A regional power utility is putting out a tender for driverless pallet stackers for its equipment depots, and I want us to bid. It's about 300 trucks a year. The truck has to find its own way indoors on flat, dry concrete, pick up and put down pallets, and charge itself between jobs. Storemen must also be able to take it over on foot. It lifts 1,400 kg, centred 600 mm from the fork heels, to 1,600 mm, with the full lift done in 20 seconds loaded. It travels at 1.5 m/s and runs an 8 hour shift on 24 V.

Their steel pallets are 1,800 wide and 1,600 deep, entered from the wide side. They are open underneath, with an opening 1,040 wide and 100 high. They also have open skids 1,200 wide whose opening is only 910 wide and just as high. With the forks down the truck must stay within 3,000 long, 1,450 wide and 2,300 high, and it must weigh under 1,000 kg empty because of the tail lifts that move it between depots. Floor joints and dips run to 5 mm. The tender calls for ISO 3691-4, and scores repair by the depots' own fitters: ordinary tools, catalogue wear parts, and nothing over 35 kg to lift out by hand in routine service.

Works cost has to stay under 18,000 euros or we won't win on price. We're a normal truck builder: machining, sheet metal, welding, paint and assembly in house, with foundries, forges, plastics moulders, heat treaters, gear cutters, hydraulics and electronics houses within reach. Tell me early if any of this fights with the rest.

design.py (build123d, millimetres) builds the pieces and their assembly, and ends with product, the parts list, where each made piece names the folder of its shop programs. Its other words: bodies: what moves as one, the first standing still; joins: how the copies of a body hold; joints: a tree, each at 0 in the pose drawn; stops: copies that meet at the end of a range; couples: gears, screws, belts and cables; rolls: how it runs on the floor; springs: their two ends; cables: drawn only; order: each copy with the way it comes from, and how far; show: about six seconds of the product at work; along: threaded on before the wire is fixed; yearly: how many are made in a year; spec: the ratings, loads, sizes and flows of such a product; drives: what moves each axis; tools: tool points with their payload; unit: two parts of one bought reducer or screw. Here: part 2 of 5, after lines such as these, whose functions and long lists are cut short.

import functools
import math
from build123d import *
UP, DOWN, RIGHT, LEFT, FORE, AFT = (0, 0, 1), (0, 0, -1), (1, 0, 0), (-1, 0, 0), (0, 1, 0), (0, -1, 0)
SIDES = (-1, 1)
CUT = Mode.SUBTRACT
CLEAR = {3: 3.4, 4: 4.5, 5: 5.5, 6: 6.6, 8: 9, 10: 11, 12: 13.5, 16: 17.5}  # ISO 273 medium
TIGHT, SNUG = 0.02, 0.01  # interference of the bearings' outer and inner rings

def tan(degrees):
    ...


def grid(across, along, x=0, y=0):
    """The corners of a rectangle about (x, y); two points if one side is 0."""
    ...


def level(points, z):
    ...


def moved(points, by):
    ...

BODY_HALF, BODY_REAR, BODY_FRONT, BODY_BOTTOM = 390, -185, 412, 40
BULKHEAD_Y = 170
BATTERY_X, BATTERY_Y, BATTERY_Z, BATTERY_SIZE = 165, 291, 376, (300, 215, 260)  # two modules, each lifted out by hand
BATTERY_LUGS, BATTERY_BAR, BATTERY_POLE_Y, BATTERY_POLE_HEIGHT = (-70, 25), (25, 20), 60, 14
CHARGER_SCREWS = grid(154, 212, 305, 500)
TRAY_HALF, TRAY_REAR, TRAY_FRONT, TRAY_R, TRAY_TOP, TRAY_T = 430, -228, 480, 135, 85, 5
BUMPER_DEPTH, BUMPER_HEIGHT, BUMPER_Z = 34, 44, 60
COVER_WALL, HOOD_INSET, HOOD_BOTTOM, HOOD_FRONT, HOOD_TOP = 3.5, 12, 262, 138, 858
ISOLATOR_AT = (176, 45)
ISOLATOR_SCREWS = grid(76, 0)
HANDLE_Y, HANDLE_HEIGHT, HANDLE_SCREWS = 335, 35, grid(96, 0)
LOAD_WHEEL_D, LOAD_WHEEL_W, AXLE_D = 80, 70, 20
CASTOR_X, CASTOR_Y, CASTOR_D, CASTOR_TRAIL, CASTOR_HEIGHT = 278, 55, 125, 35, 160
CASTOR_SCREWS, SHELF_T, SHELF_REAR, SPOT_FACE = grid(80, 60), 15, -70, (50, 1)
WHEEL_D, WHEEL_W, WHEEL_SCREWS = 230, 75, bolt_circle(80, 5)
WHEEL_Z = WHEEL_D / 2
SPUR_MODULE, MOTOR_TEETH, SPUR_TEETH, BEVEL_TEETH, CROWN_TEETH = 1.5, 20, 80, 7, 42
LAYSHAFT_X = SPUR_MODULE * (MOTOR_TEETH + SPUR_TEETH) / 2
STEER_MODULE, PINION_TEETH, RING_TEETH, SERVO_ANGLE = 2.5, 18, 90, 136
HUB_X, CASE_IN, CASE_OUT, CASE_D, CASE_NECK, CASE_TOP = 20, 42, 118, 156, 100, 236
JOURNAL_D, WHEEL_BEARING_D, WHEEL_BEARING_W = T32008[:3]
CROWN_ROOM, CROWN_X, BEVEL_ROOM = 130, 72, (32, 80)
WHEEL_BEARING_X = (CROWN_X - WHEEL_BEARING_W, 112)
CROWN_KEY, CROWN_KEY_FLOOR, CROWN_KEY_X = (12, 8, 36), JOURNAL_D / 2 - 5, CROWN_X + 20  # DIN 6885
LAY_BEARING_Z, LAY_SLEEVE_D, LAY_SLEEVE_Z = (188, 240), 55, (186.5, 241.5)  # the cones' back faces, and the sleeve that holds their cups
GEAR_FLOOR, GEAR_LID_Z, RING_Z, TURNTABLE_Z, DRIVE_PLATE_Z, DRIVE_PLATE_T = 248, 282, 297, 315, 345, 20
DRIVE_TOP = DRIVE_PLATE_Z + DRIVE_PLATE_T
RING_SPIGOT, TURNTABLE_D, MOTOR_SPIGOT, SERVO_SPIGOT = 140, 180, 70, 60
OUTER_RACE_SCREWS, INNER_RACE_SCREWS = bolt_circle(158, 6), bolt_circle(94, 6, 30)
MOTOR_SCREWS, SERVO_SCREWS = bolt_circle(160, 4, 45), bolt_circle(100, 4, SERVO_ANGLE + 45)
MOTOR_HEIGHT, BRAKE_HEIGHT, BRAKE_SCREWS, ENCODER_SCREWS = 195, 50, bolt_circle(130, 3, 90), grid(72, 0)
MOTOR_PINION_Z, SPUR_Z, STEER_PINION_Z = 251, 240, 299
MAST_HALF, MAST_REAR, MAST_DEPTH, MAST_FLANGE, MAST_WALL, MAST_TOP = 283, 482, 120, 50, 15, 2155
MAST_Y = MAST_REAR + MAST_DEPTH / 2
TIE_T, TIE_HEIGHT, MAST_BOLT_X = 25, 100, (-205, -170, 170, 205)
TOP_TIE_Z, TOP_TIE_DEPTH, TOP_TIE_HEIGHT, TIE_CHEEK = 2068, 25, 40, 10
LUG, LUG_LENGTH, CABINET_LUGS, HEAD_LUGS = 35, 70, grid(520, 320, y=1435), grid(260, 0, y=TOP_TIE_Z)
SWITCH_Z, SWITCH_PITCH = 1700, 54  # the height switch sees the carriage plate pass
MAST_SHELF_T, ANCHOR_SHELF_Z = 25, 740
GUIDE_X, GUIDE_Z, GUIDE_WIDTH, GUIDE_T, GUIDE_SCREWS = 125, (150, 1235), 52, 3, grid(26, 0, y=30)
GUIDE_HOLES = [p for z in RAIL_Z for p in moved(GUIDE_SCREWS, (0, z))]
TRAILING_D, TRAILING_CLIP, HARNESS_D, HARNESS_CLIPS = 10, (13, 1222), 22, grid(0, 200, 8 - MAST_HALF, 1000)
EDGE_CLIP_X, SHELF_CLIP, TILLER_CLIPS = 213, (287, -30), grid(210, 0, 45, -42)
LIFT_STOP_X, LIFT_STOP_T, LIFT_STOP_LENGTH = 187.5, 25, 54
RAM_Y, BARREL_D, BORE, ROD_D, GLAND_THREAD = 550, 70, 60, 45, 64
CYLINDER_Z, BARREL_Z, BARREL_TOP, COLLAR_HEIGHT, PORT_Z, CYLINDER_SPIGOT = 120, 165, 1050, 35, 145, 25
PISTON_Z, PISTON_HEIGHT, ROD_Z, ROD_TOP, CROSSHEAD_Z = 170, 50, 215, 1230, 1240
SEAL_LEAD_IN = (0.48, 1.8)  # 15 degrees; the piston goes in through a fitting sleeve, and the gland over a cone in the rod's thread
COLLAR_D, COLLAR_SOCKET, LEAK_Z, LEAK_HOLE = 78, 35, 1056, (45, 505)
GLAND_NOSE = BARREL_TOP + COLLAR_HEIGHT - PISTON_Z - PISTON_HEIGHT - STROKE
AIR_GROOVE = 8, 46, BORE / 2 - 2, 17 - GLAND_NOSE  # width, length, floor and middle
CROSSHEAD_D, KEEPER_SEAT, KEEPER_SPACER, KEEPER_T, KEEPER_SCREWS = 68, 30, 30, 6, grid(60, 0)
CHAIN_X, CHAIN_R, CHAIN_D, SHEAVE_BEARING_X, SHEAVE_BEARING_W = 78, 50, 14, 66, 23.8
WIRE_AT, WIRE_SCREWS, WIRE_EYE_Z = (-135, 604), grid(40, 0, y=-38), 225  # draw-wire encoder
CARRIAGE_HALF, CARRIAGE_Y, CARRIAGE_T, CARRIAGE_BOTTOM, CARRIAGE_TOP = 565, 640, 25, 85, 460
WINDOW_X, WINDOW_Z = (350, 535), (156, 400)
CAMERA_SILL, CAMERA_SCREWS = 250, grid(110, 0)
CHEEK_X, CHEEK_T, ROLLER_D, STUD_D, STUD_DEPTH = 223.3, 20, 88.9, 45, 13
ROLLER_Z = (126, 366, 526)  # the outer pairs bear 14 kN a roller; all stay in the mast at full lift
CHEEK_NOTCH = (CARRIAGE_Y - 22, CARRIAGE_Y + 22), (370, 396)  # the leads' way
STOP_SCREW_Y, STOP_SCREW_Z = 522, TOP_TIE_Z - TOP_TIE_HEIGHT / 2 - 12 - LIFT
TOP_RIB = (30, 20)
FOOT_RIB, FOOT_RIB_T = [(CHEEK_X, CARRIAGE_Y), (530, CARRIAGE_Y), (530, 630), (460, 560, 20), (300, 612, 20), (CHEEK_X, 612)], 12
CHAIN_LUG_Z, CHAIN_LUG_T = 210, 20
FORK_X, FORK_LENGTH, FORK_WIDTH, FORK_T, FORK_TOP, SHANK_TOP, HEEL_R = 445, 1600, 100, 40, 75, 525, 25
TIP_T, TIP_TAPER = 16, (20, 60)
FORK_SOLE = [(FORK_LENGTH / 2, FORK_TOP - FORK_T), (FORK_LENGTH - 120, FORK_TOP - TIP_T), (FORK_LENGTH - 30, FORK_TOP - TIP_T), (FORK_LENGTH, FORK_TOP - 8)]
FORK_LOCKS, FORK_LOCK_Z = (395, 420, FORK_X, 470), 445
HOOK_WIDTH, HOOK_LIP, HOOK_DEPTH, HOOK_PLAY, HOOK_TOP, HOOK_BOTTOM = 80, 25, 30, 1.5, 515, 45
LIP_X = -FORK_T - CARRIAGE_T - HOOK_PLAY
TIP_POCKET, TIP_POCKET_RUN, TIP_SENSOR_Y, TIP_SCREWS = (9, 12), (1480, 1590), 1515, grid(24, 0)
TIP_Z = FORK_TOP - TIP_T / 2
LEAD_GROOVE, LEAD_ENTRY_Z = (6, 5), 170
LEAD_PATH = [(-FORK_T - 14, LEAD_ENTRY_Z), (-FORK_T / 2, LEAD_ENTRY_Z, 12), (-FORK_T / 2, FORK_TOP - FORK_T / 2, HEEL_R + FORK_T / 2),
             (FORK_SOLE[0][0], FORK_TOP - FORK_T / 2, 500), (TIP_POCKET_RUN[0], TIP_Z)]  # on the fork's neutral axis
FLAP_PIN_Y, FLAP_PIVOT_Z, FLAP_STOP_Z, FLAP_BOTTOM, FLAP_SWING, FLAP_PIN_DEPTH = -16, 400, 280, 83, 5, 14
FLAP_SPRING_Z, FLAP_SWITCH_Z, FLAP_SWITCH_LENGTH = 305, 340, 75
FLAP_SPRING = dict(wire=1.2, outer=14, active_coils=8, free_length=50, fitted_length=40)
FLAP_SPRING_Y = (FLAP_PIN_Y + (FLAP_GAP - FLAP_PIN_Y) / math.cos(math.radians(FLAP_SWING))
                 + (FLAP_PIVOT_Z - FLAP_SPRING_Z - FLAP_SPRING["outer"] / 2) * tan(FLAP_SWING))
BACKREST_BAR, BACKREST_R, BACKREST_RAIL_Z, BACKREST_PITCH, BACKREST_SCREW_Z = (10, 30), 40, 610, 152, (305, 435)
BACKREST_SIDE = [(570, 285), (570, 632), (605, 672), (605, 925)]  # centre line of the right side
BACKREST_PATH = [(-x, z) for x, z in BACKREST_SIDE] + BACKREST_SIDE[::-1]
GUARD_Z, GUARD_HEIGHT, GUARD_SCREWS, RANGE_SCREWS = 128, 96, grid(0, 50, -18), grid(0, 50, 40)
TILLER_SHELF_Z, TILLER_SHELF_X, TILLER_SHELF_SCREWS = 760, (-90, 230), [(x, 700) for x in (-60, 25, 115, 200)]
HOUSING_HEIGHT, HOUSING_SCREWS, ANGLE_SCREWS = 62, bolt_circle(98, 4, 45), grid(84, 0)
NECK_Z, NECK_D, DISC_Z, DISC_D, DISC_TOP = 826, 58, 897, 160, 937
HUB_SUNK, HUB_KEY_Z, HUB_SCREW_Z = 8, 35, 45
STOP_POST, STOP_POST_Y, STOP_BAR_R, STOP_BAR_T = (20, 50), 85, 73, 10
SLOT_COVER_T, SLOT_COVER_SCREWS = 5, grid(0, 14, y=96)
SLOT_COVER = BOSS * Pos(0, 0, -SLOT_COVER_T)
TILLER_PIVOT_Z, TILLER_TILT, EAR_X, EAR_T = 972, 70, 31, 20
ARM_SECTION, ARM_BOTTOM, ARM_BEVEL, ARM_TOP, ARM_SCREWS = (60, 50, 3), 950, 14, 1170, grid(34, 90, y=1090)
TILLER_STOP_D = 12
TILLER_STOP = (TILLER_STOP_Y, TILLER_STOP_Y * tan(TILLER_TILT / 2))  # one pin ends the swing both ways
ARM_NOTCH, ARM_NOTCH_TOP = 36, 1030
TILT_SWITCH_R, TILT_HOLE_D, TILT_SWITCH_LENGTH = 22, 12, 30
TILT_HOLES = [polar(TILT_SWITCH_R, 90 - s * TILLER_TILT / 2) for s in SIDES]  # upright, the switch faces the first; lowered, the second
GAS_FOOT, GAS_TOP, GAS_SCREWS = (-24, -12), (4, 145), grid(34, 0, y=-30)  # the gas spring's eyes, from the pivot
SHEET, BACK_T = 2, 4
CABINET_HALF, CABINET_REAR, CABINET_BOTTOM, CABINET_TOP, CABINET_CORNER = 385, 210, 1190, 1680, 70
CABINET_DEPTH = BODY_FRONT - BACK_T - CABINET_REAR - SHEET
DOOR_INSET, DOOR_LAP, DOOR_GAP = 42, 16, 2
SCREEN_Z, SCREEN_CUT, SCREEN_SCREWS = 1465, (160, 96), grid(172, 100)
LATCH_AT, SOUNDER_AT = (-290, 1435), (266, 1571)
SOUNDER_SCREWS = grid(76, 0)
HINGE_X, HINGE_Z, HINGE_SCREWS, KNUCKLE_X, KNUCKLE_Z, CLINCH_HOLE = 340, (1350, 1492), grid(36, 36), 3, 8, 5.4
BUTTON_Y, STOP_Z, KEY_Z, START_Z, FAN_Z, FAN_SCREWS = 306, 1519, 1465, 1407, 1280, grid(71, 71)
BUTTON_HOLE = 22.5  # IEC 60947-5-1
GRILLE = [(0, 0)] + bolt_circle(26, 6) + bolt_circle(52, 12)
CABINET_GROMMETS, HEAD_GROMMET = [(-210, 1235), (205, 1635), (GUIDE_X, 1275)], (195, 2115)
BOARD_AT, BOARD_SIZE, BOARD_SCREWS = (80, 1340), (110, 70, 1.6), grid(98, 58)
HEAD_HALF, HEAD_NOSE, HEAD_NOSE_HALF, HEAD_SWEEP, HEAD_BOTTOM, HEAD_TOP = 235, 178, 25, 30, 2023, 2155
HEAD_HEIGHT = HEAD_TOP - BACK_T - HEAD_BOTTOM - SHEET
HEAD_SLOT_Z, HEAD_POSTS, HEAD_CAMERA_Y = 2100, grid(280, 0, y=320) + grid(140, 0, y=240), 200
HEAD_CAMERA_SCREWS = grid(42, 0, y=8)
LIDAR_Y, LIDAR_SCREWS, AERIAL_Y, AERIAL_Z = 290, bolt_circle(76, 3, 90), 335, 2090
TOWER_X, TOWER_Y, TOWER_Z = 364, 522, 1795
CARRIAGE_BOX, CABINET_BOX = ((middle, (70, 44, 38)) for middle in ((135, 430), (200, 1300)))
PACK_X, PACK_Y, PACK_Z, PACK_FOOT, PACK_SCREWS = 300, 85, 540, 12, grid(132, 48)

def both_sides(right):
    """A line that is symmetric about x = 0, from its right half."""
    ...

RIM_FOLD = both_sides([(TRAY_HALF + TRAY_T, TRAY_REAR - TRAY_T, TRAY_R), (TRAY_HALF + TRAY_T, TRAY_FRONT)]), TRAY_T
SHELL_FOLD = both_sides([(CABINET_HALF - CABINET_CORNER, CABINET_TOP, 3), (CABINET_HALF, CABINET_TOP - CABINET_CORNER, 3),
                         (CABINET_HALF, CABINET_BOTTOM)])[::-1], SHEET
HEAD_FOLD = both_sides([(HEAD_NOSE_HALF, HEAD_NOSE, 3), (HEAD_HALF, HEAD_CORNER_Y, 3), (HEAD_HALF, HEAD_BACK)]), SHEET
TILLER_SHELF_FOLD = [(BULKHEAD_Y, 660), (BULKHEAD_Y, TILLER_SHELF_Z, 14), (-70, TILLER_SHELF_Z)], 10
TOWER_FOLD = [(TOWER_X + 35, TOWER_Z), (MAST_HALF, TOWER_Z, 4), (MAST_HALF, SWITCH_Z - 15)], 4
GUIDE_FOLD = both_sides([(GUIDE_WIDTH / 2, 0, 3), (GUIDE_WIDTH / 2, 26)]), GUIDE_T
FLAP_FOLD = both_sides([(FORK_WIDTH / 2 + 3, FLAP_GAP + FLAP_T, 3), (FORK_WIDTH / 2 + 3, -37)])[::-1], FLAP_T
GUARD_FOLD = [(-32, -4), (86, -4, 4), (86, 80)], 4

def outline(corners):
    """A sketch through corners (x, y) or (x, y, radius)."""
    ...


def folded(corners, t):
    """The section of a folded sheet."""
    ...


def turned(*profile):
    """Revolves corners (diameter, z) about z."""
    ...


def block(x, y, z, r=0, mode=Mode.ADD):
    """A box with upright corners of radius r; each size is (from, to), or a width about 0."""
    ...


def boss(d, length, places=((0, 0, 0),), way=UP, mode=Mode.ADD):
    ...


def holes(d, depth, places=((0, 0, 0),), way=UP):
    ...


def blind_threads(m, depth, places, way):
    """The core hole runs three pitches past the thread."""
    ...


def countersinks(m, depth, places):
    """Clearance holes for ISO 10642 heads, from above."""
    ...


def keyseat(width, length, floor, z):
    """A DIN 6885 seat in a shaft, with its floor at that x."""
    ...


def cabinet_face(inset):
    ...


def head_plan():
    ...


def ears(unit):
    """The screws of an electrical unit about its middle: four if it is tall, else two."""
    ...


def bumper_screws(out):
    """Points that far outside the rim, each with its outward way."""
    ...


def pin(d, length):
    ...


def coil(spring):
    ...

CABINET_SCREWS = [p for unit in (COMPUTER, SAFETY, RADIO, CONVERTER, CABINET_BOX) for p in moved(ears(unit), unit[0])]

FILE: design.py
def make_mast_tie():
    with BuildPart() as tie:
        block(2 * MAST_HALF - 20, TIE_HEIGHT, (0, TIE_T), 5)
        holes(CLEAR[16], TIE_T, [(x, 0) for x in MAST_BOLT_X])
        holes(6, TIE_T, moved(GUIDE_SCREWS, (GUIDE_X, 0)))
    return tie.part


def make_top_tie():
    with BuildPart() as tie:
        block(TOP_TIE_DEPTH, TOP_TIE_HEIGHT, 2 * (MAST_HALF + TIE_CHEEK))
    return tie.part


def make_tie_cheek():
    with BuildPart() as cheek:
        block(TIE_CHEEK, TOP_TIE_HEIGHT, (0, MAST_DEPTH - 10))
    return cheek.part


def make_lift_stop():
    """Stands out from the top tie into the way of the carriage's stop screws"""
    with BuildPart() as stop:
        block(LIFT_STOP_T, TOP_TIE_HEIGHT, (0, LIFT_STOP_LENGTH))
    return stop.part


def make_mast_lug():
    """Stands the cabinet and the head off the mast"""
    with BuildPart() as lug:
        block(LUG, LUG, (0, LUG_LENGTH))
        blind_threads(8, 20, [(0, 0, LUG_LENGTH)], DOWN)
    return lug.part


def make_cylinder_shelf():
    with BuildPart() as shelf:
        extrude(outline([(-170, MAST_REAR), (120, MAST_REAR), (120, CARRIAGE_Y - 6, 12), (-170, CARRIAGE_Y - 6, 12)]), MAST_SHELF_T)
        holes(CLEAR[12], MAST_SHELF_T, [(0, RAM_Y)])
        holes(CYLINDER_SPIGOT, 8, [(0, RAM_Y, MAST_SHELF_T)], DOWN)
        blind_threads(4, 10, level(moved(WIRE_SCREWS, WIRE_AT), MAST_SHELF_T), DOWN)
    return shelf.part


def make_anchor_shelf():
    """Steadies the barrel and takes the chains' fixed ends"""
    with BuildPart() as shelf:
        extrude(outline(both_sides([(98, MAST_REAR), (98, RAM_Y - 25, 12), (50, RAM_Y + 10, 12), (50, RAM_Y + 54, 35)])), MAST_SHELF_T)
        holes(BARREL_D + 1, MAST_SHELF_T, [(0, RAM_Y)])
        holes(CLEAR[16], MAST_SHELF_T, grid(2 * CHAIN_X, 0, y=RAM_Y - CHAIN_R))
        holes(10, MAST_SHELF_T, [LEAK_HOLE])
    return shelf.part


def make_cable_guide():
    """The fixed leg of the trailing cable lies in it."""
    foot, top = GUIDE_Z
    with BuildPart() as guide:
        extrude(Pos(0, 0, foot) * folded(*GUIDE_FOLD), top - foot)
        for d, places in ((CLEAR[6], GUIDE_HOLES), (CLINCH_HOLE, [TRAILING_CLIP])):
            holes(d, GUIDE_T, [(x, 0, z) for x, z in places], FORE)
    return guide.part


def make_tower_bracket():
    with BuildPart() as bracket:
        extrude(folded(*TOWER_FOLD), 45, both=True)
        holes(CLEAR[6], TOWER_FOLD[1], [(MAST_HALF, SWITCH_Z, s * SWITCH_PITCH / 2) for s in SIDES], RIGHT)
        holes(BUTTON_HOLE, TOWER_FOLD[1], [(TOWER_X, TOWER_Z, MAST_Y - TOWER_Y)], AFT)
    return bracket.part


# ======================================================================================== Lift cylinder

def make_barrel():
    """Its mouth leads the piston's seal in; no hole breaks the bore."""
    length, (side, lead) = BARREL_TOP - BARREL_Z, SEAL_LEAD_IN
    with BuildPart() as barrel:
        turned((BORE, 0), (BARREL_D, 0), (BARREL_D, length), (BORE + 2 * side, length), (BORE, length - lead))
    return barrel.part


def make_cylinder_base():
    """Bevelled for the weld that seals it to the barrel"""
    seat, top, port, spigot = BARREL_Z - CYLINDER_Z, PISTON_Z - CYLINDER_Z, PORT_Z - CYLINDER_Z, CYLINDER_SPIGOT - 0.2
    with BuildPart() as base:
        turned((0, -7), (spigot - 2, -7), (spigot, -6), (spigot, 0), (BARREL_D - 2, 0), (BARREL_D, 1), (BARREL_D, seat - 4), (BORE + 3, seat),
               (BORE - 0.2, seat), (BORE - 0.2, top - 1), (BORE - 2, top), (0, top))
        blind_threads(12, 15, [(0, 0, -7)], UP)
        holes(26, 10, [(32, 0, port)], RIGHT)
        holes(18, 12, [(32, 0, port)], LEFT)  # ISO 9974 port, M18 x 1.5
        holes(16.5, 20, [(32, 0, port)], LEFT)
        holes(8, top - port, [(15, 0, top)], DOWN)
    return base.part


def make_cylinder_collar():
    """Its socket pilots on the barrel, and is welded at its foot, below the gland's nose. The port takes the rod side to the tank"""
    socket, chamber = BARREL_D + 0.1, GLAND_THREAD + 1
    with BuildPart() as collar:
        turned((socket + 1, -COLLAR_SOCKET), (COLLAR_D, -COLLAR_SOCKET), (COLLAR_D, COLLAR_HEIGHT), (GLAND_THREAD, COLLAR_HEIGHT), (GLAND_THREAD, 17),
               (chamber, 17), (chamber, 0), (socket, 0), (socket, 0.5 - COLLAR_SOCKET))
        holes(8, COLLAR_D, [(0, 0, LEAK_Z - BARREL_TOP)], AFT)
    return collar.part


def make_gland():
    """Screws into the collar, guides the rod and ends the stroke."""
    nose = -GLAND_NOSE
    with BuildPart() as gland:
        turned((ROD_D + 2, nose), (BORE - 2, nose), (BORE - 0.2, nose + 1), (BORE - 0.2, -18), (GLAND_THREAD - 3, -18), (GLAND_THREAD, -16.5),
               (GLAND_THREAD, -5), (GLAND_THREAD - 3, -5), (GLAND_THREAD - 3, 0), (COLLAR_D, 0), (COLLAR_D, 13), (74, 15), (55, 15), (55, 8),
               (ROD_D + 0.1, 8), (ROD_D + 0.1, nose + 2))
        with BuildSketch(Plane.XY.offset(3)):  # six flats for an ordinary 70 mm spanner
            Circle(COLLAR_D)
            RegularPolygon(35, 6, major_radius=False, mode=CUT)
        extrude(amount=12, mode=CUT)
        keyseat(*AIR_GROOVE)  # lets air and leak oil past the nose
    return gland.part


def make_rod():
    """Its upper end leads the wiper on."""
    length, (side, lead) = ROD_TOP - ROD_Z, SEAL_LEAD_IN
    with BuildPart() as rod:
        turned((0, 0), (ROD_D, 0), (ROD_D, length - lead), (ROD_D - 2 * side, length), (0, length))
        blind_threads(16, 28, [(0, 0, 0)], UP)
        blind_threads(16, 28, [(0, 0, length)], DOWN)
    return rod.part


def make_piston():
    """Grooved for the seal and the guide ring. Its thread is blind, so no oil passes; the recess lets oil under it"""
    d, seat = BORE - 0.6, ROD_Z - PISTON_Z
    with BuildPart() as piston:
        turned((0, 2), (48, 2), (48, 0), (d - 2, 0), (d, 2), (d, 8), (50, 8), (50, 16), (d, 16), (d, 28), (55, 28), (55, 38), (d, 38),
               (d, PISTON_HEIGHT - 1), (d - 2, PISTON_HEIGHT), (ROD_D + 0.1, PISTON_HEIGHT), (ROD_D + 0.1, seat), (0, seat))
        blind_threads(16, 24, [(0, 0, seat)], DOWN)
        holes(5, 6, level(grid(0, 32), 2))  # for a pin spanner
    return piston.part


def make_crosshead():
    """z runs across the truck and y points up"""
    clip, seat = SHEAVE_BEARING_X + SHEAVE_BEARING_W, ROD_TOP - CROSSHEAD_Z
    half = [(CROSSHEAD_D, 45), (39, 58), (39, SHEAVE_BEARING_X), (30, SHEAVE_BEARING_X), (30, clip), (28.6, clip), (28.6, clip + 1.6),
            (30, clip + 1.6), (30, clip + 4.2), (28, clip + 5.2), (0, clip + 5.2)]
    with BuildPart() as head:
        turned(*half, *[(d, -z) for d, z in half[::-1]])
        holes(ROD_D + 0.1, 40, [(0, seat, 0)], AFT)
        holes(CLEAR[16], 16, [(0, seat, 0)], FORE)
        holes(26, 40, [(0, seat + 16, 0)], FORE)
        seats = [(0, KEEPER_SEAT, x) for x, _ in KEEPER_SCREWS]
        holes(14, 10, seats, FORE)
        blind_threads(6, 16, seats, AFT)
    return head.part


def make_chain_keeper():
    """Lies 3 mm over the chains, so that a slack one stays between its sheave's flanges"""
    with BuildPart() as keeper:
        block(2 * (SHEAVE_BEARING_X + 30), 30, (0, KEEPER_T), 5)
        holes(CLEAR[6], KEEPER_T, KEEPER_SCREWS)
    return keeper.part


def make_sheave():
    tread, seat, clip = 2 * CHAIN_R - CHAIN_D, 62 - TIGHT, SHEAVE_BEARING_W
    with BuildPart() as sheave:
        turned((56, -3), (104, -3), (104, 1), (tread, 1), (tread, 23), (104, 23), (104, 30), (64, 30), (seat, 29),
               (seat, clip + 2.15), (65, clip + 2.15), (65, clip), (seat, clip), (seat, 0), (56, 0))
    return sheave.part


# ======================================================================================== Carriage

def make_carriage_plate():
    """z = 0 is the face that the forks lie on."""
    through = (0, CARRIAGE_T)
    with BuildPart() as plate:
        block(2 * CARRIAGE_HALF, (CARRIAGE_BOTTOM, CARRIAGE_TOP), through, 5)
        block(360, (CAMERA_SILL, WINDOW_Z[1]), through, 15, CUT)
        blind_threads(4, 10, [(x, CAMERA_SILL, CARRIAGE_T / 2) for x, _ in CAMERA_SCREWS], AFT)
        blind_threads(4, 10, level(moved(ears(CARRIAGE_BOX), CARRIAGE_BOX[0]), CARRIAGE_T), DOWN)
        blind_threads(6, 13, [(WIRE_AT[0], WIRE_EYE_Z, CARRIAGE_T)], DOWN)
        for s in SIDES:
            block((s * WINDOW_X[0], s * WINDOW_X[1]), WINDOW_Z, through, 15, CUT)
            holes(8, CARRIAGE_T, [(s * x, FORK_LOCK_Z) for x in FORK_LOCKS])
            holes(6, CARRIAGE_T, [(s * (CARRIAGE_HALF + x), GUARD_Z + z) for x, z in GUARD_SCREWS])
            blind_threads(10, 17, [(s * CARRIAGE_HALF, z, CARRIAGE_T / 2) for z in BACKREST_SCREW_Z], (-s, 0, 0))
    return plate.part


def make_carriage_cheek():
    """The rollers' studs are plug-welded in its holes"""
    rear, foot, top = MAST_Y - 38, ROLLER_Z[0] - 36, ROLLER_Z[-1] + 36
    with BuildPart() as cheek:
        extrude(outline([(rear, foot, 30), (CARRIAGE_Y, foot), (CARRIAGE_Y, CARRIAGE_TOP), (MAST_Y + 30, top, 20), (rear, top, 30)]), CHEEK_T)
        holes(STUD_D + 0.3, CHEEK_T, [(MAST_Y, z) for z in ROLLER_Z])
        block(*CHEEK_NOTCH, (0, CHEEK_T), 6, CUT)
        holes(16, CHEEK_T, [(STOP_SCREW_Y, STOP_SCREW_Z)])
    return cheek.part


def make_top_rib():
    """Backs the strip over a window, on which the fork's hook pulls."""
    with BuildPart() as rib:
        block(*TOP_RIB, (CHEEK_X, CARRIAGE_HALF))
    return rib.part


def make_foot_rib():
    """Backs the strip under a window, on which the fork's heel presses."""
    with BuildPart() as rib:
        extrude(outline(FOOT_RIB), FOOT_RIB_T)
    return rib.part


def make_chain_lug():
    root = CARRIAGE_Y - RAM_Y - CHAIN_R
    with BuildPart() as lug:
        extrude(outline(both_sides([(22, -22, 15), (22, root)])), CHAIN_LUG_T)
        holes(CLEAR[16], CHAIN_LUG_T)
    return lug.part


def lead_line():
    """The middle of the groove in which the tip sensor's lead is bedded."""
    with BuildLine() as path:
        FilletPolyline(*[c[:2] for c in LEAD_PATH], radius=[c[2] for c in LEAD_PATH[1:-1]])
    return path.wire()


def make_fork():
    """One bar, bent at the heel and hardened with its hooks on, to ISO 2330. x runs from the heel to the tip, y is the height over the floor."""
    side, run = TIP_TAPER
    with BuildPart() as fork:
        extrude(outline([(-FORK_T, FORK_TOP - FORK_T, HEEL_R + FORK_T), *FORK_SOLE, (FORK_LENGTH, FORK_TOP), (0, FORK_TOP, HEEL_R),
                         (0, SHANK_TOP), (-FORK_T, SHANK_TOP)]), FORK_WIDTH)
        for flank, way in ((0, UP), (FORK_WIDTH, DOWN)):
            extrude(Plane.XZ * outline([(FORK_LENGTH - run, flank), (FORK_LENGTH, flank), (FORK_LENGTH, flank + way[2] * side)]), -FORK_TOP, mode=CUT)
            holes(8, FORK_WIDTH / 2, [(FLAP_PIN_Y, z, flank) for z in (FLAP_PIVOT_Z, FLAP_STOP_Z)], way)
        with BuildSketch(Plane.XY.offset(FORK_WIDTH)):
            make_face(lead_line().offset_2d(LEAD_GROOVE[0] / 2).edges())
        extrude(amount=-LEAD_GROOVE[1], mode=CUT)
        with BuildSketch(Plane.XY.offset(FORK_WIDTH)):  # the sensor lies sunk in the flank, and looks out of the tip's taper
            with Locations((sum(TIP_POCKET_RUN) / 2, TIP_Z)):
                RectangleRounded(TIP_POCKET_RUN[1] - TIP_POCKET_RUN[0] + 8, TIP_POCKET[0], 4)
        extrude(amount=-TIP_POCKET[1], mode=CUT)
        blind_threads(3, 9, level(moved(TIP_SCREWS, (TIP_SENSOR_Y, TIP_Z)), FORK_WIDTH - TIP_POCKET[1]), DOWN)
        holes(15, FLAP_SPRING["fitted_length"] - FLAP_SPRING_Y, [(0, FLAP_SPRING_Z, FORK_WIDTH / 2)], LEFT)
        holes(12, FORK_T, [(0, FLAP_SWITCH_Z, FORK_WIDTH / 2)], LEFT)
    return fork.part


def make_upper_hook():
    """Welded to the shank's back. Its milled throat leaves room for the plate's tolerance and both coats."""
    back, low = LIP_X - HOOK_LIP, CARRIAGE_TOP - HOOK_DEPTH
    with BuildPart() as hook:
        extrude(outline([(-FORK_T, CARRIAGE_TOP), (-FORK_T, HOOK_TOP), (back, HOOK_TOP, 30), (back, low), (LIP_X, low), (LIP_X, CARRIAGE_TOP, HOOK_PLAY)]), HOOK_WIDTH)
        holes(CLEAR[8], HOOK_LIP, [(back, FORK_LOCK_Z, HOOK_WIDTH / 2)], RIGHT)
    return hook.part


def make_lower_hook():
    """Welded to the outside of the heel; it keeps the fork from lifting off."""
    lip, throat, top = LIP_X - 1, CARRIAGE_BOTTOM - 3, CARRIAGE_BOTTOM + HOOK_DEPTH
    with BuildPart() as hook:
        extrude(outline([(0, HOOK_BOTTOM), (0, throat), (lip, throat, 2), (lip, top), (LIP_X - HOOK_LIP, top), (LIP_X - HOOK_LIP, HOOK_BOTTOM, 12)]), HOOK_WIDTH)
        holes(2 * (HEEL_R + FORK_T), HOOK_WIDTH, [(HEEL_R, FORK_TOP + HEEL_R)])
    return hook.part


def make_pallet_flap():
    """Straddles the fork's shank, and hangs plumb when the pallet has pushed it home to its proximity switch"""
    slot = (FLAP_PIVOT_Z - FLAP_STOP_Z) * math.sin(math.radians(FLAP_SWING))
    with BuildPart() as flap:
        extrude(Pos(0, 0, FLAP_BOTTOM) * folded(*FLAP_FOLD), FLAP_PIVOT_Z + 20 - FLAP_BOTTOM)
        with BuildSketch(Plane.YZ):
            with Locations((FLAP_PIN_Y, FLAP_PIVOT_Z)):
                Circle(4.3)
            with Locations((FLAP_PIN_Y - slot / 2, FLAP_STOP_Z)):
                RectangleRounded(8 + slot, 12, 3)
        extrude(amount=FORK_WIDTH, both=True, mode=CUT)
    return flap.part


def make_flap_spring():
    return coil(FLAP_SPRING)


def make_backrest_hoop():
    with BuildPart() as hoop:
        with BuildLine(Plane.XZ):
            FilletPolyline(*BACKREST_PATH, radius=BACKREST_R)
        with BuildSketch(Plane.XY.offset(BACKREST_PATH[0][1])):
            with Locations((BACKREST_PATH[0][0], 0)):
                Rectangle(*BACKREST_BAR)
        sweep()
        for s in SIDES:
            holes(CLEAR[10], BACKREST_BAR[0], [(s * CARRIAGE_HALF, 0, z) for z in BACKREST_SCREW_Z], (s, 0, 0))
    return hoop.part


def make_backrest_rail():
    with BuildPart() as rail:
        block(*BACKREST_BAR[::-1], 2 * CARRIAGE_HALF)
    return rail.part


def make_backrest_bar():
    with BuildPart() as bar:
        block(*BACKREST_BAR, (0, BACKREST_SIDE[-1][1] - BACKREST_RAIL_Z - BACKREST_BAR[0]))
    return bar.part


def make_sensor_guard():
    with BuildPart() as guard:
        extrude(folded(*GUARD_FOLD), GUARD_HEIGHT / 2, both=True)
        holes(CLEAR[6], GUARD_FOLD[1], [(x, 0, z) for x, z in GUARD_SCREWS + RANGE_SCREWS], AFT)
    return guard.part


# ======================================================================================== Tiller

def make_tiller_shelf():
    """z runs across the truck"""
    thick, (left, right) = TILLER_SHELF_FOLD[1], TILLER_SHELF_X
    with BuildPart() as shelf:
        extrude(Pos(0, 0, left) * folded(*TILLER_SHELF_FOLD), right - left)
        for d, places in ((62.5, [(0, 0)]), (8, HOUSING_SCREWS), (4, ANGLE_SCREWS + TILLER_CLIPS + moved(ISOLATOR_SCREWS, ISOLATOR_AT))):
            holes(d, thick, [(y, TILLER_SHELF_Z, x) for x, y in places], AFT)
        holes(CLEAR[8], thick, [(BULKHEAD_Y, z, x) for x, z in TILLER_SHELF_SCREWS], LEFT)
    return shelf.part


def make_tiller_housing():
    """Seats two 6205 bearings; the rim on top centres the drag washers"""
    top, seat = HOUSING_HEIGHT, 52 - TIGHT
    with BuildPart() as housing:
        turned((54, -8), (61, -8), (62, -7.5), (62, 0), (118, 0), (118, 10), (72, 10), (72, top - 1), (70, top), (58, top), (58, top + 3),
               (53, top + 3), (seat, top + 2.5), (seat, top - 15), (45, top - 15), (45, 11), (seat, 11), (seat, -7))
        holes(CLEAR[8], 10, HOUSING_SCREWS)
    return housing.part


def make_tiller_spindle():
    """Hollow for the tiller's lead; z = 0 at the shelf"""
    top, neck, seat = HOUSING_HEIGHT, NECK_Z - TILLER_SHELF_Z, 25 + SNUG
    with BuildPart() as spindle:
        turned((13, -26), (24, -26), (seat, -25), (seat, -5.3), (23.9, -5.3), (23.9, -4), (seat, -4), (seat, top), (32, top), (38, top + 3), (38, neck),
               (29.96, neck), (29.96, neck + 59), (28, neck + 60), (13, neck + 60))
        keyseat(8, 36, 11, neck + HUB_KEY_Z)
    return spindle.part


def make_tiller_hub():
    top = DISC_Z + HUB_SUNK - NECK_Z
    with BuildPart() as hub:
        turned((32, 0), (NECK_D - 1, 0), (NECK_D, 0.5), (NECK_D, top - 1), (NECK_D - 2, top), (30, top), (30, 1))
        block((0, 18.3), 8, (0, top), mode=CUT)  # DIN 6885
        holes(6, NECK_D / 2, [(0, 0, HUB_SCREW_Z)], FORE)
    return hub.part


def make_tiller_disc():
    top, socket = DISC_TOP - DISC_Z, NECK_D + 0.2
    with BuildPart() as disc:
        turned((30, HUB_SUNK), (socket, HUB_SUNK), (socket, 0), (DISC_D - 8, 0), (DISC_D, 4), (DISC_D, top - 4), (DISC_D - 8, top), (32, top), (30, top - 1))
        blind_threads(6, 12, level(GAS_SCREWS, top), DOWN)
    return disc.part


def make_stop_bar():
    """Turns with the tiller; one end or the other meets the stop post at 90 degrees"""
    with BuildPart() as bar:
        with BuildSketch():
            with Locations((0, -STOP_POST[0] / 2)):
                Rectangle(2 * STOP_BAR_R, 25, align=(Align.CENTER, Align.MAX))
            Circle(STOP_BAR_R, mode=Mode.INTERSECT)
            Circle(42)
        extrude(amount=STOP_BAR_T)
        holes(NECK_D + 0.3, STOP_BAR_T)
    return bar.part


def make_stop_post():
    """Its top is sawn to the fall of the deck, and carries the slot cover"""
    top = Pos(0, -STOP_POST_Y, -TILLER_SHELF_Z) * SLOT_COVER
    with BuildPart() as post:
        block(*STOP_POST, (0, HOOD_TOP - TILLER_SHELF_Z))
        split(bisect_by=Plane(top), keep=Keep.BOTTOM)
        with Locations(top):
            blind_threads(5, 10, SLOT_COVER_SCREWS, DOWN)
    return post.part


def make_slot_cover():
    """Shuts the slot by which the hood comes off past the tiller"""
    with BuildPart() as cover:
        block(NECK_D, (20, HOOD_FRONT), (0, SLOT_COVER_T), 2)
        holes(NECK_D + 5, SLOT_COVER_T)
        countersinks(5, SLOT_COVER_T, level(SLOT_COVER_SCREWS, SLOT_COVER_T))
    return cover.part


def make_tiller_ear():
    foot = DISC_TOP - TILLER_PIVOT_Z
    with BuildPart() as ear:
        extrude(outline([(-36, foot), (46, foot), (46, 36, 12), (-36, 36, 28)]), EAR_T)
        holes(16.2, EAR_T)
        holes(TILLER_STOP_D - 0.03, EAR_T, [TILLER_STOP])
        holes(6, 36, [(0, 0, EAR_T / 2)], FORE)
    return ear.part


def make_switch_ear():
    """The right ear, which holds the tilt switch"""
    with BuildPart() as ear:
        add(make_tiller_ear())
        holes(8, EAR_T, TILT_HOLES[:1])
    return ear.part


def make_tiller_pin():
    return pin(16, 2 * (EAR_X + EAR_T))


def arm_notch():
    return outline(both_sides([(ARM_NOTCH / 2, DISC_TOP - TILLER_PIVOT_Z, 8), (ARM_NOTCH / 2, ARM_NOTCH_TOP - TILLER_PIVOT_Z, 8)]))

def make_tiller_arm():
    """z = 0 at the pivot. The foot is bevelled: its front reaches past the stop pin, and its back clears the disc.

    The tilt switch senses the right wall from 15 to 55 degrees; outside them it looks into a hole, and the truck brakes.
    """
    (wide, deep, wall), height = ARM_SECTION, (DISC_TOP - TILLER_PIVOT_Z, ARM_TOP - TILLER_PIVOT_Z)
    with BuildPart() as arm:
        block(wide, deep, height, 2 * wall)
        block(wide - 2 * wall, deep - 2 * wall, height, wall, CUT)
        split(bisect_by=Plane(Pos(0, 0, ARM_BOTTOM - TILLER_PIVOT_Z) * Rot(-ARM_BEVEL, 0, 0)))
        holes(16.1, wide, [(-wide / 2, 0, 0)], RIGHT)
        holes(8, wide, [(-wide / 2, *GAS_TOP)], RIGHT)
        holes(TILT_HOLE_D, wall, [(wide / 2, *p) for p in TILT_HOLES], LEFT)
        extrude(Plane.XZ * arm_notch(), deep, mode=CUT)
        holes(CLEAR[6], wall, [(x, -deep / 2, z - TILLER_PIVOT_Z) for x, z in ARM_SCREWS], FORE)
    return arm.part


# ======================================================================================== Cabinet and head

def make_cabinet_shell():
    """Sides and roof in one; z runs from the back wall to the door."""
    middle = BODY_FRONT - BACK_T - BUTTON_Y
    with BuildPart() as shell:
        extrude(folded(*SHELL_FOLD), CABINET_DEPTH)
        holes(BUTTON_HOLE, SHEET, [(-CABINET_HALF, z, middle) for z in (STOP_Z, KEY_Z, START_Z)], RIGHT)
        holes(BUTTON_HOLE, SHEET, [(CABINET_HALF, STOP_Z, middle)], LEFT)
        for d, places in ((9, GRILLE), (CLEAR[4], FAN_SCREWS)):
            holes(d, SHEET, [(-CABINET_HALF, FAN_Z + z, middle + y) for y, z in places], RIGHT)
    return shell.part


def make_cabinet_floor():
    with BuildPart() as floor:
        block(2 * (CABINET_HALF - SHEET), CABINET_DEPTH, (0, SHEET))
        with BuildSketch():  # the fan's air leaves here
            with Locations((280, 0)), GridLocations(16, 0, 7, 1):
                SlotOverall(90, 6, rotation=90)
        extrude(amount=SHEET, mode=CUT)
    return floor.part


def make_cabinet_back():
    with BuildPart() as back:
        extrude(cabinet_face(0), BACK_T)
        holes(10, BACK_T, CABINET_LUGS)
        holes(40, BACK_T, CABINET_GROMMETS)
        holes(4, BACK_T, CABINET_SCREWS)
        holes(3, BACK_T, moved(BOARD_SCREWS, BOARD_AT))
    return back.part


def hinge_screws(side):
    return [(HINGE_X + x, middle + z) for middle in HINGE_Z for x, z in HINGE_SCREWS if x * side > 0]


def make_cabinet_frame():
    with BuildPart() as frame:
        extrude(cabinet_face(0), SHEET)
        extrude(cabinet_face(DOOR_INSET + DOOR_LAP), SHEET, mode=CUT)
        holes(CLINCH_HOLE, SHEET, hinge_screws(1))
    return frame.part


def make_cabinet_door():
    with BuildPart() as door:
        extrude(cabinet_face(DOOR_INSET), SHEET)
        block(SCREEN_CUT[0], (SCREEN_Z - SCREEN_CUT[1] / 2, SCREEN_Z + SCREEN_CUT[1] / 2), (0, SHEET), 2, CUT)
        holes(CLEAR[4], SHEET, moved(SCREEN_SCREWS, (0, SCREEN_Z)) + moved(SOUNDER_SCREWS, SOUNDER_AT))
        holes(BUTTON_HOLE, SHEET, [LATCH_AT])
        holes(6, SHEET, moved(GRILLE, SOUNDER_AT))
        holes(CLINCH_HOLE, SHEET, hinge_screws(-1))
    return door.part


def make_signal_board():
    """Switches the tower's three lamps and the sounder for the vehicle computer"""
    across, high, thick = BOARD_SIZE
    with BuildPart() as board:
        block(across, high, (0, thick))
        holes(3.2, thick, BOARD_SCREWS)
    return board.part


def make_head_wall():
    foot = HEAD_BOTTOM + SHEET
    with BuildPart() as wall:
        extrude(folded(*HEAD_FOLD), HEAD_HEIGHT)
        with BuildSketch(Plane.XZ.offset(-HEAD_NOSE)):
            with Locations((0, HEAD_SLOT_Z - foot)):
                SlotOverall(64, 18, rotation=90)
        extrude(amount=-SHEET, mode=CUT)
        for s in SIDES:
            holes(CLEAR[6], SHEET, [(s * HEAD_HALF, AERIAL_Y, AERIAL_Z - foot)], (-s, 0, 0))
    return wall.part


def make_head_back():
    with BuildPart() as back:
        block(2 * (HEAD_HALF - SHEET), (HEAD_BOTTOM + SHEET, HEAD_TOP - BACK_T), (0, BACK_T))
        holes(10, BACK_T, HEAD_LUGS)
        holes(40, BACK_T, [HEAD_GROMMET])
    return back.part


def make_head_floor():
    with BuildPart() as floor:
        extrude(head_plan(), SHEET)
        holes(CLEAR[4], SHEET, moved(HEAD_CAMERA_SCREWS, (0, HEAD_CAMERA_Y)) + HEAD_POSTS)
    return floor.part


def make_head_top():
    with BuildPart() as top:
        extrude(head_plan(), BACK_T)
        holes(CLEAR[4], BACK_T, moved(LIDAR_SCREWS, (0, LIDAR_Y)) + HEAD_POSTS)
        holes(30, BACK_T, [(0, LIDAR_Y)])
    return top.part


def make_head_post():
    with BuildPart() as post:
        boss(14, HEAD_HEIGHT)
        blind_threads(4, 10, [(0, 0, 0)], UP)
        blind_threads(4, 10, [(0, 0, HEAD_HEIGHT)], DOWN)
    return post.part


# ======================================================================================== Standard parts

STANDARD = {  # screws are set with medium thread lock, but for those that touch plastics
    "Mast bolt": "ISO4762 M16x45", "Post screw": "ISO4762 M16x40", "Cap screw": "ISO4762 M16x60", "Rod screw": "ISO4762 M16x40",
    "Stop screw": "ISO4762 M16x20", "Piston stud": "ROD M16x45", "Cylinder screw": "ISO4762 M12x30",
    "Castor screw": "ISO4762 M10x16", "Wheel screw": "ISO4762 M10x30", "Backrest screw": "ISO4762 M10x25",
    "Case screw": "ISO10642 M8x25", "Inner race screw": "ISO10642 M8x35",
    "Outer race screw": "ISO4762 M8x45", "Fork screw": "ISO4762 M8x45", "Gear lid screw": "ISO4762 M8x55",
    "Motor screw": "ISO4762 M8x20", "Shelf screw": "ISO4762 M8x18", "Housing screw": "ISO4762 M8x20", "Pack screw": "ISO4762 M8x20",
    "Cabinet screw": "ISO4762 M8x20", "Head screw": "ISO4762 M8x20", "Battery screw": "ISO4762 M8x20",
    "Cover screw": "ISO4762 M6x20", "Servo screw": "ISO4762 M6x20", "Brake screw": "ISO4762 M6x20", "Dock screw": "ISO4762 M6x20",
    "Heat plate screw": "ISO4762 M6x14", "Eye screw": "ISO4762 M6x35", "Charger screw": "ISO7380 M6x16", "Guard screw": "ISO7380 M6x16",
    "Range screw": "ISO7380 M6x12", "Hood screw": "ISO7380 M6x16", "Guide screw": "ISO7380 M6x12", "Tower screw": "ISO7380 M6x12",
    "Switch screw": "ISO7380 M6x12", "Tiller screw": "ISO7380 M6x12", "Harness screw": "ISO7380 M6x10", "Bracket screw": "ISO7380 M6x12",
    "Keeper screw": "ISO4762 M6x50", "Lug screw": "ISO7380 M6x12", "Handle screw": "ISO7380 M4x12",
    "Contact screw": "ISO10642 M5x20", "Slot cover screw": "ISO10642 M5x12",
    "Box screw": "ISO7380 M4x12", "Encoder screw": "ISO7380 M4x12", "Angle screw": "ISO7380 M4x12", "Isolator screw": "ISO7380 M4x12",
    "Wire screw": "ISO7380 M4x12", "Camera screw": "ISO7380 M4x12", "Tip screw": "ISO4762 M3x16", "Hinge screw": "ISO7380 M4x12",
    "Head top screw": "ISO7380 M4x12", "Bay screw": "ISO7380 M4x10", "Lid screw": "ISO7380 M4x10", "Fan screw": "ISO7380 M4x10",
    "Screen screw": "ISO7380 M4x10", "Sounder screw": "ISO7380 M4x10", "Lidar screw": "ISO7380 M4x10",
    "Scanner screw": "ISO7380 M4x8", "Bumper screw": "ISO7380 M4x8", "Unit screw": "ISO7380 M4x8", "Leaf screw": "ISO7380 M4x8",
    "Head floor screw": "ISO7380 M4x8", "Cam screw": "ISO7380 M4x8", "Clip screw": "ISO7380 M4x8", "Board screw": "ISO4762 M3x6",
    "Bogie set screw": "ISO4026 M6x12", "Pinion set screw": "ISO4026 M6x8", "Hub set screw": "ISO4026 M6x8", "Ear set screw": "ISO4026 M6x8",
    "Anchor nut": "ISO4032 M16", "Aerial nut": "ISO4032 M6", "Eye nut": "ISO4032 M6", "Switch nut": "ISO4035 M12x1", "Tilt nut": "ISO4035 M8x1",
    "Axle set screw": "ISO4026 M5x8", "Clinch nut": "CLINCH M4", "Clip nut": "CLINCH M4",
    "Case dowel": "ISO2338 8x20", "Tiller stop pin": "ISO2338 12x100",
}
HEAD_D = {3: 5.5, 6: 10, 8: 13, 10: 16, 12: 18, 16: 24}
BUTTON_D = {4: 7.6, 6: 10.5}
KEY_SIZE = {3: 2.5, 6: 5, 8: 6, 10: 8, 12: 10, 16: 14}
LOW_KEY_SIZE = {4: 2.5, 5: 3, 6: 4, 8: 5}
NUTS = {"ISO4032 M6": (10, 5.2), "ISO4032 M16": (24, 14.8), "ISO4035 M12x1": (18, 6), "ISO4035 M8x1": (13, 4)}


def hexagon(across_flats, z, height, mode=Mode.ADD):
    with BuildSketch(Plane.XY.offset(z)) as section:
        RegularPolygon(across_flats / 2, 6, major_radius=False)
    extrude(section.sketch, height, mode=mode)


@functools.cache
def standard(name):
    norm, size = STANDARD[name].split()
    m, length = (*map(float, size.lstrip("M").split("x")), 0)[:2]
    with BuildPart() as part:
        if norm == "ISO4762":
            turned((0, -length), (m, -length), (m, 0), (HEAD_D[m], 0), (HEAD_D[m], m, m / 10), (0, m))
            hexagon(KEY_SIZE[m], m, -0.55 * m, CUT)
        elif norm == "ISO7380":
            turned((0, -length), (m, -length), (m, 0), (BUTTON_D[m], 0), (BUTTON_D[m], 0.55 * m, 0.45 * m), (0, 0.55 * m))
            hexagon(LOW_KEY_SIZE[m], 0.55 * m, -0.33 * m, CUT)
        elif norm == "ISO10642":
            turned((0, -length), (m, -length), (m, -0.62 * m), (2.24 * m, 0), (0, 0))
            hexagon(LOW_KEY_SIZE[m], 0, -0.44 * m, CUT)
        elif norm == "ISO4026":
            boss(m, length, way=DOWN)
            hexagon(m / 2, 0, -m / 2, CUT)
        elif norm == "ROD":
            boss(m, length, way=DOWN)
        elif norm == "ISO2338":
            turned((0, 0), (m - 1, 0), (m, 1), (m, length - 1), (m - 1, length), (0, length))
        elif norm == "CLINCH":
            turned((m, -0.9), (CLINCH_HOLE, -0.9), (CLINCH_HOLE, 0), (7.9, 0), (7.9, 2), (m, 2))
        else:
            flats, height = NUTS[STANDARD[name]]
            hexagon(flats, 0, height)
            holes(m, height)
    return part.part


@functools.cache
def ring(bore, outside, width):
    """A seal, shim, ring nut or bearing ring."""
    with BuildPart() as part:
        boss(outside, width)
        holes(bore, width)
    return part.part


@functools.cache
def slit_ring(bore, outside, width):
    """A circlip or guide ring."""
    with BuildPart() as part:
        add(ring(bore, outside, width))
        block((0, outside), 3, (0, width), mode=CUT)
    return part.part


def o_ring(bore, cord):
    with BuildPart() as part:
        Torus((bore + cord) / 2, cord / 2)
    return part.part


def inner_ring(bore, outside, width):
    return ring(bore, bore + 0.32 * (outside - bore), width)


def outer_ring(bore, outside, width):
    return ring(bore + 0.32 * (outside - bore) + 0.6, outside, width)


def taper_cone(bore, outside, width, cone, cup, small, angle):
    """With its rollers and cage; z runs from its back face."""
    track = [(small + 2 * (width - z) * tan(angle) - 0.2, z) for z in (width - cup, cone - 2)]
    return round_part((bore, 0), (bore + 13, 0), (bore + 13, 1.5), (track[0][0] - 2, 1.5), *track, (bore + 7, cone - 2), (bore + 7, cone), (bore, cone))


def taper_cup(bore, outside, width, cone, cup, small, angle):
    return round_part((small + 2 * cup * tan(angle), width - cup), (outside, width - cup), (outside, width), (small, width))


@functools.cache
def key(width, height, length):
    """DIN 6885 A, along z, with its underside at x = 0."""
    with BuildPart() as part:
        with BuildSketch(Plane.YZ):
            SlotOverall(length, width, rotation=90)
        extrude(amount=height)
    return part.part


@functools.cache
def round_part(*profile):
    with BuildPart() as part:
        turned(*profile)
    return part.part


# ======================================================================================== Bought units

EAR = 4  # thickness of the units' mounting ears


def make_castor_plate():
    with BuildPart() as plate:
        block(104, 84, (-6, 0), 10)
        turned((0, -6), (70, -6), (70, -14), (20, -14), (20, -26.1), (34, -26.1), (34, -31), (0, -31))
        holes(CLEAR[10], 6, CASTOR_SCREWS, DOWN)
    return plate.part


def make_castor_fork():
    axle = CASTOR_D / 2 - CASTOR_HEIGHT
    with BuildPart() as fork:
        extrude(Plane.YZ * outline([(-32, -20), (42, -20), (CASTOR_TRAIL + 20, axle - 18, 15), (CASTOR_TRAIL - 14, axle - 18, 15)]), 32, both=True)
        block(50.4, 200, (-200, -26), mode=CUT)
        boss(76, 12, [(0, 0, -26)])
        boss(20, 52, [(-26, CASTOR_TRAIL, axle)], RIGHT)
        holes(20.1, 30, way=DOWN)
    return fork.part


def make_castor_wheel():
    return round_part((20.1, -25), (CASTOR_D, -25, 8), (CASTOR_D, 25, 8), (20.1, 25))


def make_load_wheel():
    half, seat = LOAD_WHEEL_W / 2, 47 - TIGHT
    return round_part((seat, -half), (LOAD_WHEEL_D, -half, 4), (LOAD_WHEEL_D, half, 4), (seat, half), (seat, half - 14), (41, half - 14),
                      (41, 14 - half), (seat, 14 - half))


def make_drive_tyre():
    half = WHEEL_W / 2
    return round_part((186, -half), (WHEEL_D, -half, 8), (WHEEL_D, half, 8), (186, half))


def make_drive_rim():
    half = WHEEL_W / 2
    with BuildPart() as rim:
        turned((50, 4), (164, 4, 8), (172, -half), (186, -half), (186, half), (172, half), (168, HUB_X, 6), (50, HUB_X))
        holes(CLEAR[10], HUB_X, WHEEL_SCREWS)
    return rim.part


def make_bevel_pinion():
    """Its teeth are drawn as the pitch cone, whose apex is the origin"""
    cone, seat, top = 2 * BEVEL_TEETH / CROWN_TEETH, LAY_BEARING_Z[0] - WHEEL_Z, SPUR_Z - WHEEL_Z + 27
    with BuildPart() as pinion:
        turned((0, 43), (43 * cone - 0.2, 43), (63 * cone - 0.2, 63), (20, 65), (26, 67), (26, seat), (20 + SNUG, seat), (20 + SNUG, SPUR_Z - WHEEL_Z),
               (20, SPUR_Z - WHEEL_Z), (20, top), (16, top), (16, top + 12), (0, top + 12))
        keyseat(6, 22, 6.5, top - 13)
    return pinion.part


def make_crown_wheel():
    """Its teeth are drawn as the pitch cone"""
    cone, back, bore = BEVEL_TEETH / CROWN_TEETH, WHEEL_BEARING_X[1], JOURNAL_D + 2 * SNUG
    with BuildPart() as wheel:
        turned((bore, CROWN_X), (50, CROWN_X), (60, CROWN_X + 4), (60, 88), (80, 88), (86, LAYSHAFT_X + 43 * cone), (126, LAYSHAFT_X + 63 * cone),
               (126, 94), (100, 102), (60, 102), (60, back - 4), (50, back), (bore, back))
        block(JOURNAL_D + 2 * 3.3, CROWN_KEY[0], (CROWN_X, back), mode=CUT)  # DIN 6885
    return wheel.part


def make_layshaft_nut():
    with BuildPart() as nut:
        hexagon(24, 0, 7)
        boss(22, 9)
        holes(16, 9)
    return nut.part


def make_turntable_outer():
    with BuildPart() as race:
        turned((126.2, 0), (TURNTABLE_D, 0), (TURNTABLE_D, 26), (126.2, 26), (126.2, 20), (138.2, 14), (126.2, 8))
        with Locations(*level(OUTER_RACE_SCREWS, 26)):
            CounterBoreHole(CLEAR[8] / 2, 7, 9)
    return race.part


def make_turntable_inner():
    top = DRIVE_PLATE_Z - TURNTABLE_Z
    with BuildPart() as race:
        turned((MOTOR_SPIGOT, 2), (126, 2), (126, 8), (138, 14), (126, 20), (126, top), (MOTOR_SPIGOT, top))
        holes(8, 20, level(INNER_RACE_SCREWS, top), DOWN)
    return race.part


def make_traction_motor():
    with BuildPart() as motor:
        turned((20.1, -40), (MOTOR_SPIGOT - 2, -40), (MOTOR_SPIGOT - 0.05, -39), (MOTOR_SPIGOT - 0.05, 0), (176, 0), (176, 10), (132, 10), (132, 36),
               (142, 40), (142, MOTOR_HEIGHT), (20.1, MOTOR_HEIGHT), (20.1, 170), (91, 170), (91, 30), (20.1, 30))
        block(80, (-98, -55), (130, 180), 6)
        holes(CLEAR[8], 10, MOTOR_SCREWS)
        holes(6, 16, level(BRAKE_SCREWS, MOTOR_HEIGHT), DOWN)
    return motor.part


def make_traction_rotor():
    low, top = MOTOR_PINION_Z - DRIVE_TOP, MOTOR_HEIGHT + BRAKE_HEIGHT + 20
    with BuildPart() as rotor:
        turned((0, low - 2.2), (14, low - 2.2), (14, low - 1.1), (13.4, low - 1.1), (13.4, low), (14, low), (14, low + 20), (20, low + 20),
               (20, 40), (90, 40), (90, 160), (20, 160), (20, top), (0, top))
        keyseat(5, 16, 4, low + 10)
        keyseat(6, 22, 6.5, MOTOR_HEIGHT + 13)
    return rotor.part


def make_traction_brake():
    with BuildPart() as brake:
        turned((42, 0), (144, 0), (144, 8), (116, 8), (116, BRAKE_HEIGHT, 3), (24, BRAKE_HEIGHT), (24, 28), (42, 28), (42, 16.2), (104, 16.2), (104, 7.8), (42, 7.8))
        holes(CLEAR[6], 8, BRAKE_SCREWS)
        holes(4, 12, level(ENCODER_SCREWS, BRAKE_HEIGHT), DOWN)
    return brake.part


def make_brake_disc():
    with BuildPart() as disc:
        turned((20 - TIGHT, 1), (38, 1), (38, 8), (100, 8), (100, 16), (38, 16), (38, 25), (20 - TIGHT, 25))
        block((0, 12.8), 6, (0, 25), mode=CUT)
    return disc.part


def round_sensor(d, height, bore, depth, screws):
    """A hollow-shaft sensor on two ears."""
    with BuildPart() as sensor:
        boss(d, height)
        block(2 * screws[1][0] + 12, 16, (0, EAR), 4)
        holes(bore, depth)
        holes(CLEAR[4], EAR, screws)
    return sensor.part


def make_steering_servo():
    with BuildPart() as servo:
        turned((0, -30), (SERVO_SPIGOT - 2, -30), (SERVO_SPIGOT - 0.05, -29), (SERVO_SPIGOT - 0.05, 0), (80, 0), (80, 95, 3), (0, 95))
        with BuildSketch():
            RectangleRounded(86, 86, 8, rotation=SERVO_ANGLE)
        extrude(amount=10)
        block(60, 60, (95, 205), 7)
        boss(54, 26, [(0, 0, 205)])
        holes(20.1, 60, [(0, 0, -30)])
        holes(50.1, 20.2, [(0, 0, 9.9)])
        holes(CLEAR[6], 10, SERVO_SCREWS)
    return servo.part


def make_steering_output():
    low = STEER_PINION_Z - DRIVE_TOP
    with BuildPart() as shaft:
        turned((0, low), (20, low), (20, 10), (50, 10), (50, 30), (0, 30))
        keyseat(6, 22, 6.5, low + 17)
    return shaft.part


def make_power_pack():
    """Tank, valve block and pump motor on one upright axis."""
    wall = BULKHEAD_Y - PACK_Y
    with BuildPart() as pack:
        turned((0, -355), (120, -355, 15), (120, -50, 6), (104, -50), (104, 35), (114, 35), (114, 215, 14), (0, 215))
        block(110, (-55, wall), 70, 4)
        block(154, (wall - PACK_FOOT, wall), 70)
        boss(36, 48, [(20, -55, 0)], AFT)
        boss(22, 12, [(-55, -10, 0)], LEFT)
        holes(CLEAR[8], PACK_FOOT, [(x, wall, z) for x, z in PACK_SCREWS], AFT)
    return pack.part


def make_battery():
    """One module, with two carrying handles; its lugs reach over the bar in the middle of the well."""
    across, deep, high = BATTERY_SIZE
    with BuildPart() as battery:
        block(across, deep, (0, high), 6)
        for s in SIDES:
            block((-16, 66), (s * (BATTERY_POLE_Y - 13), s * (BATTERY_POLE_Y + 13)), (high, high + BATTERY_POLE_HEIGHT), 3)
            add(Pos(s * 110, 0, high) * Rot(0, 0, 90) * bow_handle(120, 40, 12))
        for y in BATTERY_LUGS:
            block((-BATTERY_X - 11, -across / 2), (y - 16, y + 16), (high - EAR, high))
            holes(CLEAR[8], high, [(-BATTERY_X, y)])
    return battery.part


def bow_handle(centres, height, d):
    with BuildPart() as handle:
        with BuildLine(Plane.XZ):
            FilletPolyline(*both_sides([(centres / 2, height - d / 2), (centres / 2, 0)]), radius=1.5 * d)
        with BuildSketch():
            with Locations((-centres / 2, 0)):
                Circle(d / 2)
        sweep()
    return handle.part


def make_lid_handle():
    with BuildPart() as handle:
        add(bow_handle(2 * HANDLE_SCREWS[1][0], HANDLE_HEIGHT, 8))
        holes(4, 10, HANDLE_SCREWS)
    return handle.part


def make_charger():
    with BuildPart() as charger:
        block((214, 396), (380, 620), (0, 60), 8)
        block((275, 325), (571, 589), (0, 18), 3, CUT)  # mains inlet and fuse drawer
        holes(6, 14, CHARGER_SCREWS)
    return charger.part


@functools.cache
def electrical_unit(unit, fins=0):
    across, high, deep = unit[1]
    with BuildPart() as case:
        block(across, high, (0, deep), 4)
        block(across + 28, high if len(ears(unit)) > 2 else 24, (0, EAR), 3)
        holes(CLEAR[4], EAR, ears(unit))
        if fins:
            with Locations((0, 0, deep)), GridLocations(across / (fins + 1), 0, fins, 1):
                Box(across / (2 * fins), high, 12, mode=CUT)
    return case.part


def eared(x, y, height, screws, m=4):
    """A small sensor's case on a foot that holds its screws."""
    xs, ys = zip(*screws)
    with BuildPart() as case:
        block(x, y, (0, height), 3)
        block((min(xs) - 1.5 * m, max(xs) + 1.5 * m), (min(ys) - 11, max(ys) + 11), (0, EAR), 3)
        holes(CLEAR[m], EAR, screws)
    return case.part


def make_isolator():
    with BuildPart() as switch:
        add(eared(60, 50, 34, ISOLATOR_SCREWS))
        turned((0, 34), (30, 34), (30, 64), (42, 68), (42, 82, 7), (0, 82))
    return switch.part


def make_dock_sleeve():
    """The screw clamps the sleeve, and its flange holds the charging block"""
    return round_part((6.4, 0), (10.08, 0), (10.08, 10.5), (13, 10.5), (13, 12), (6.4, 12))


def make_ring_lug():
    with BuildPart() as lug:
        block((-7, 14), 14, (0, 2), 5)
        boss(11, 14, [(16, 0, 1.5)], RIGHT)
        block((10, 17), 9, (0, 2))
        holes(6.4, 2)
    return lug.part


def make_scanner_optics():
    return round_part((0, 58), (58, 58), (48, 103, 3), (0, 103))


def make_bumper():
    """A hollow rubber switch strip on a backing rail."""
    with BuildPart() as strip:
        with BuildLine(Plane.XY.offset(BUMPER_Z)):
            FilletPolyline(*[c[:2] for c in RIM_FOLD[0]], radius=TRAY_R + TRAY_T)
        with BuildSketch(Plane.XZ.offset(-TRAY_FRONT)):
            for wall, mode in ((0, Mode.ADD), (EAR, CUT)):
                half, deep = BUMPER_HEIGHT / 2 - wall, BUMPER_DEPTH - wall
                add(Pos(-TRAY_HALF - TRAY_T, BUMPER_Z) * outline([(-wall, half), (-deep, half, half - 2), (-deep, -half, half - 2), (-wall, -half)]), mode=mode)
        sweep()
        for point, way in bumper_screws(0):
            holes(5, EAR, [point], way)
        for point, way in bumper_screws(EAR):
            holes(8, BUMPER_DEPTH, [point], way)
    return strip.part


ROLLER_REACH = MAST_HALF - MAST_WALL - CHEEK_X - 0.7  # to the thrust roller's crown


def make_roller_stud():
    return round_part((0, -STUD_DEPTH), (STUD_D - 6, -STUD_DEPTH), (STUD_D, 3 - STUD_DEPTH), (STUD_D, 0), (59, 0), (59, 10.4), (52, 10.4), (52, 37), (0, 37))


def make_roller_cap():
    """Its side-thrust roller is drawn as a boss"""
    return round_part((0, 37), (59, 37), (59, 40.5), (32, 40.5), (26, ROLLER_REACH), (0, ROLLER_REACH))


def make_roller_ring():
    return round_part((52.1, 10.5), (ROLLER_D, 10.5, 2), (ROLLER_D, 40.5, 4), (59.4, 40.5), (59.4, 36.9), (52.1, 36.9))


def make_chain_anchor():
    with BuildPart() as anchor:
        boss(16, 90, way=DOWN)
        block(20, 16, (0, 30), 2)
    return anchor.part


def make_burst_valve():
    with BuildPart() as valve:
        hexagon(22, 0, 22)
        boss(18, 11, way=DOWN)
        holes(9, 33, [(0, 0, -11)])
    return valve.part
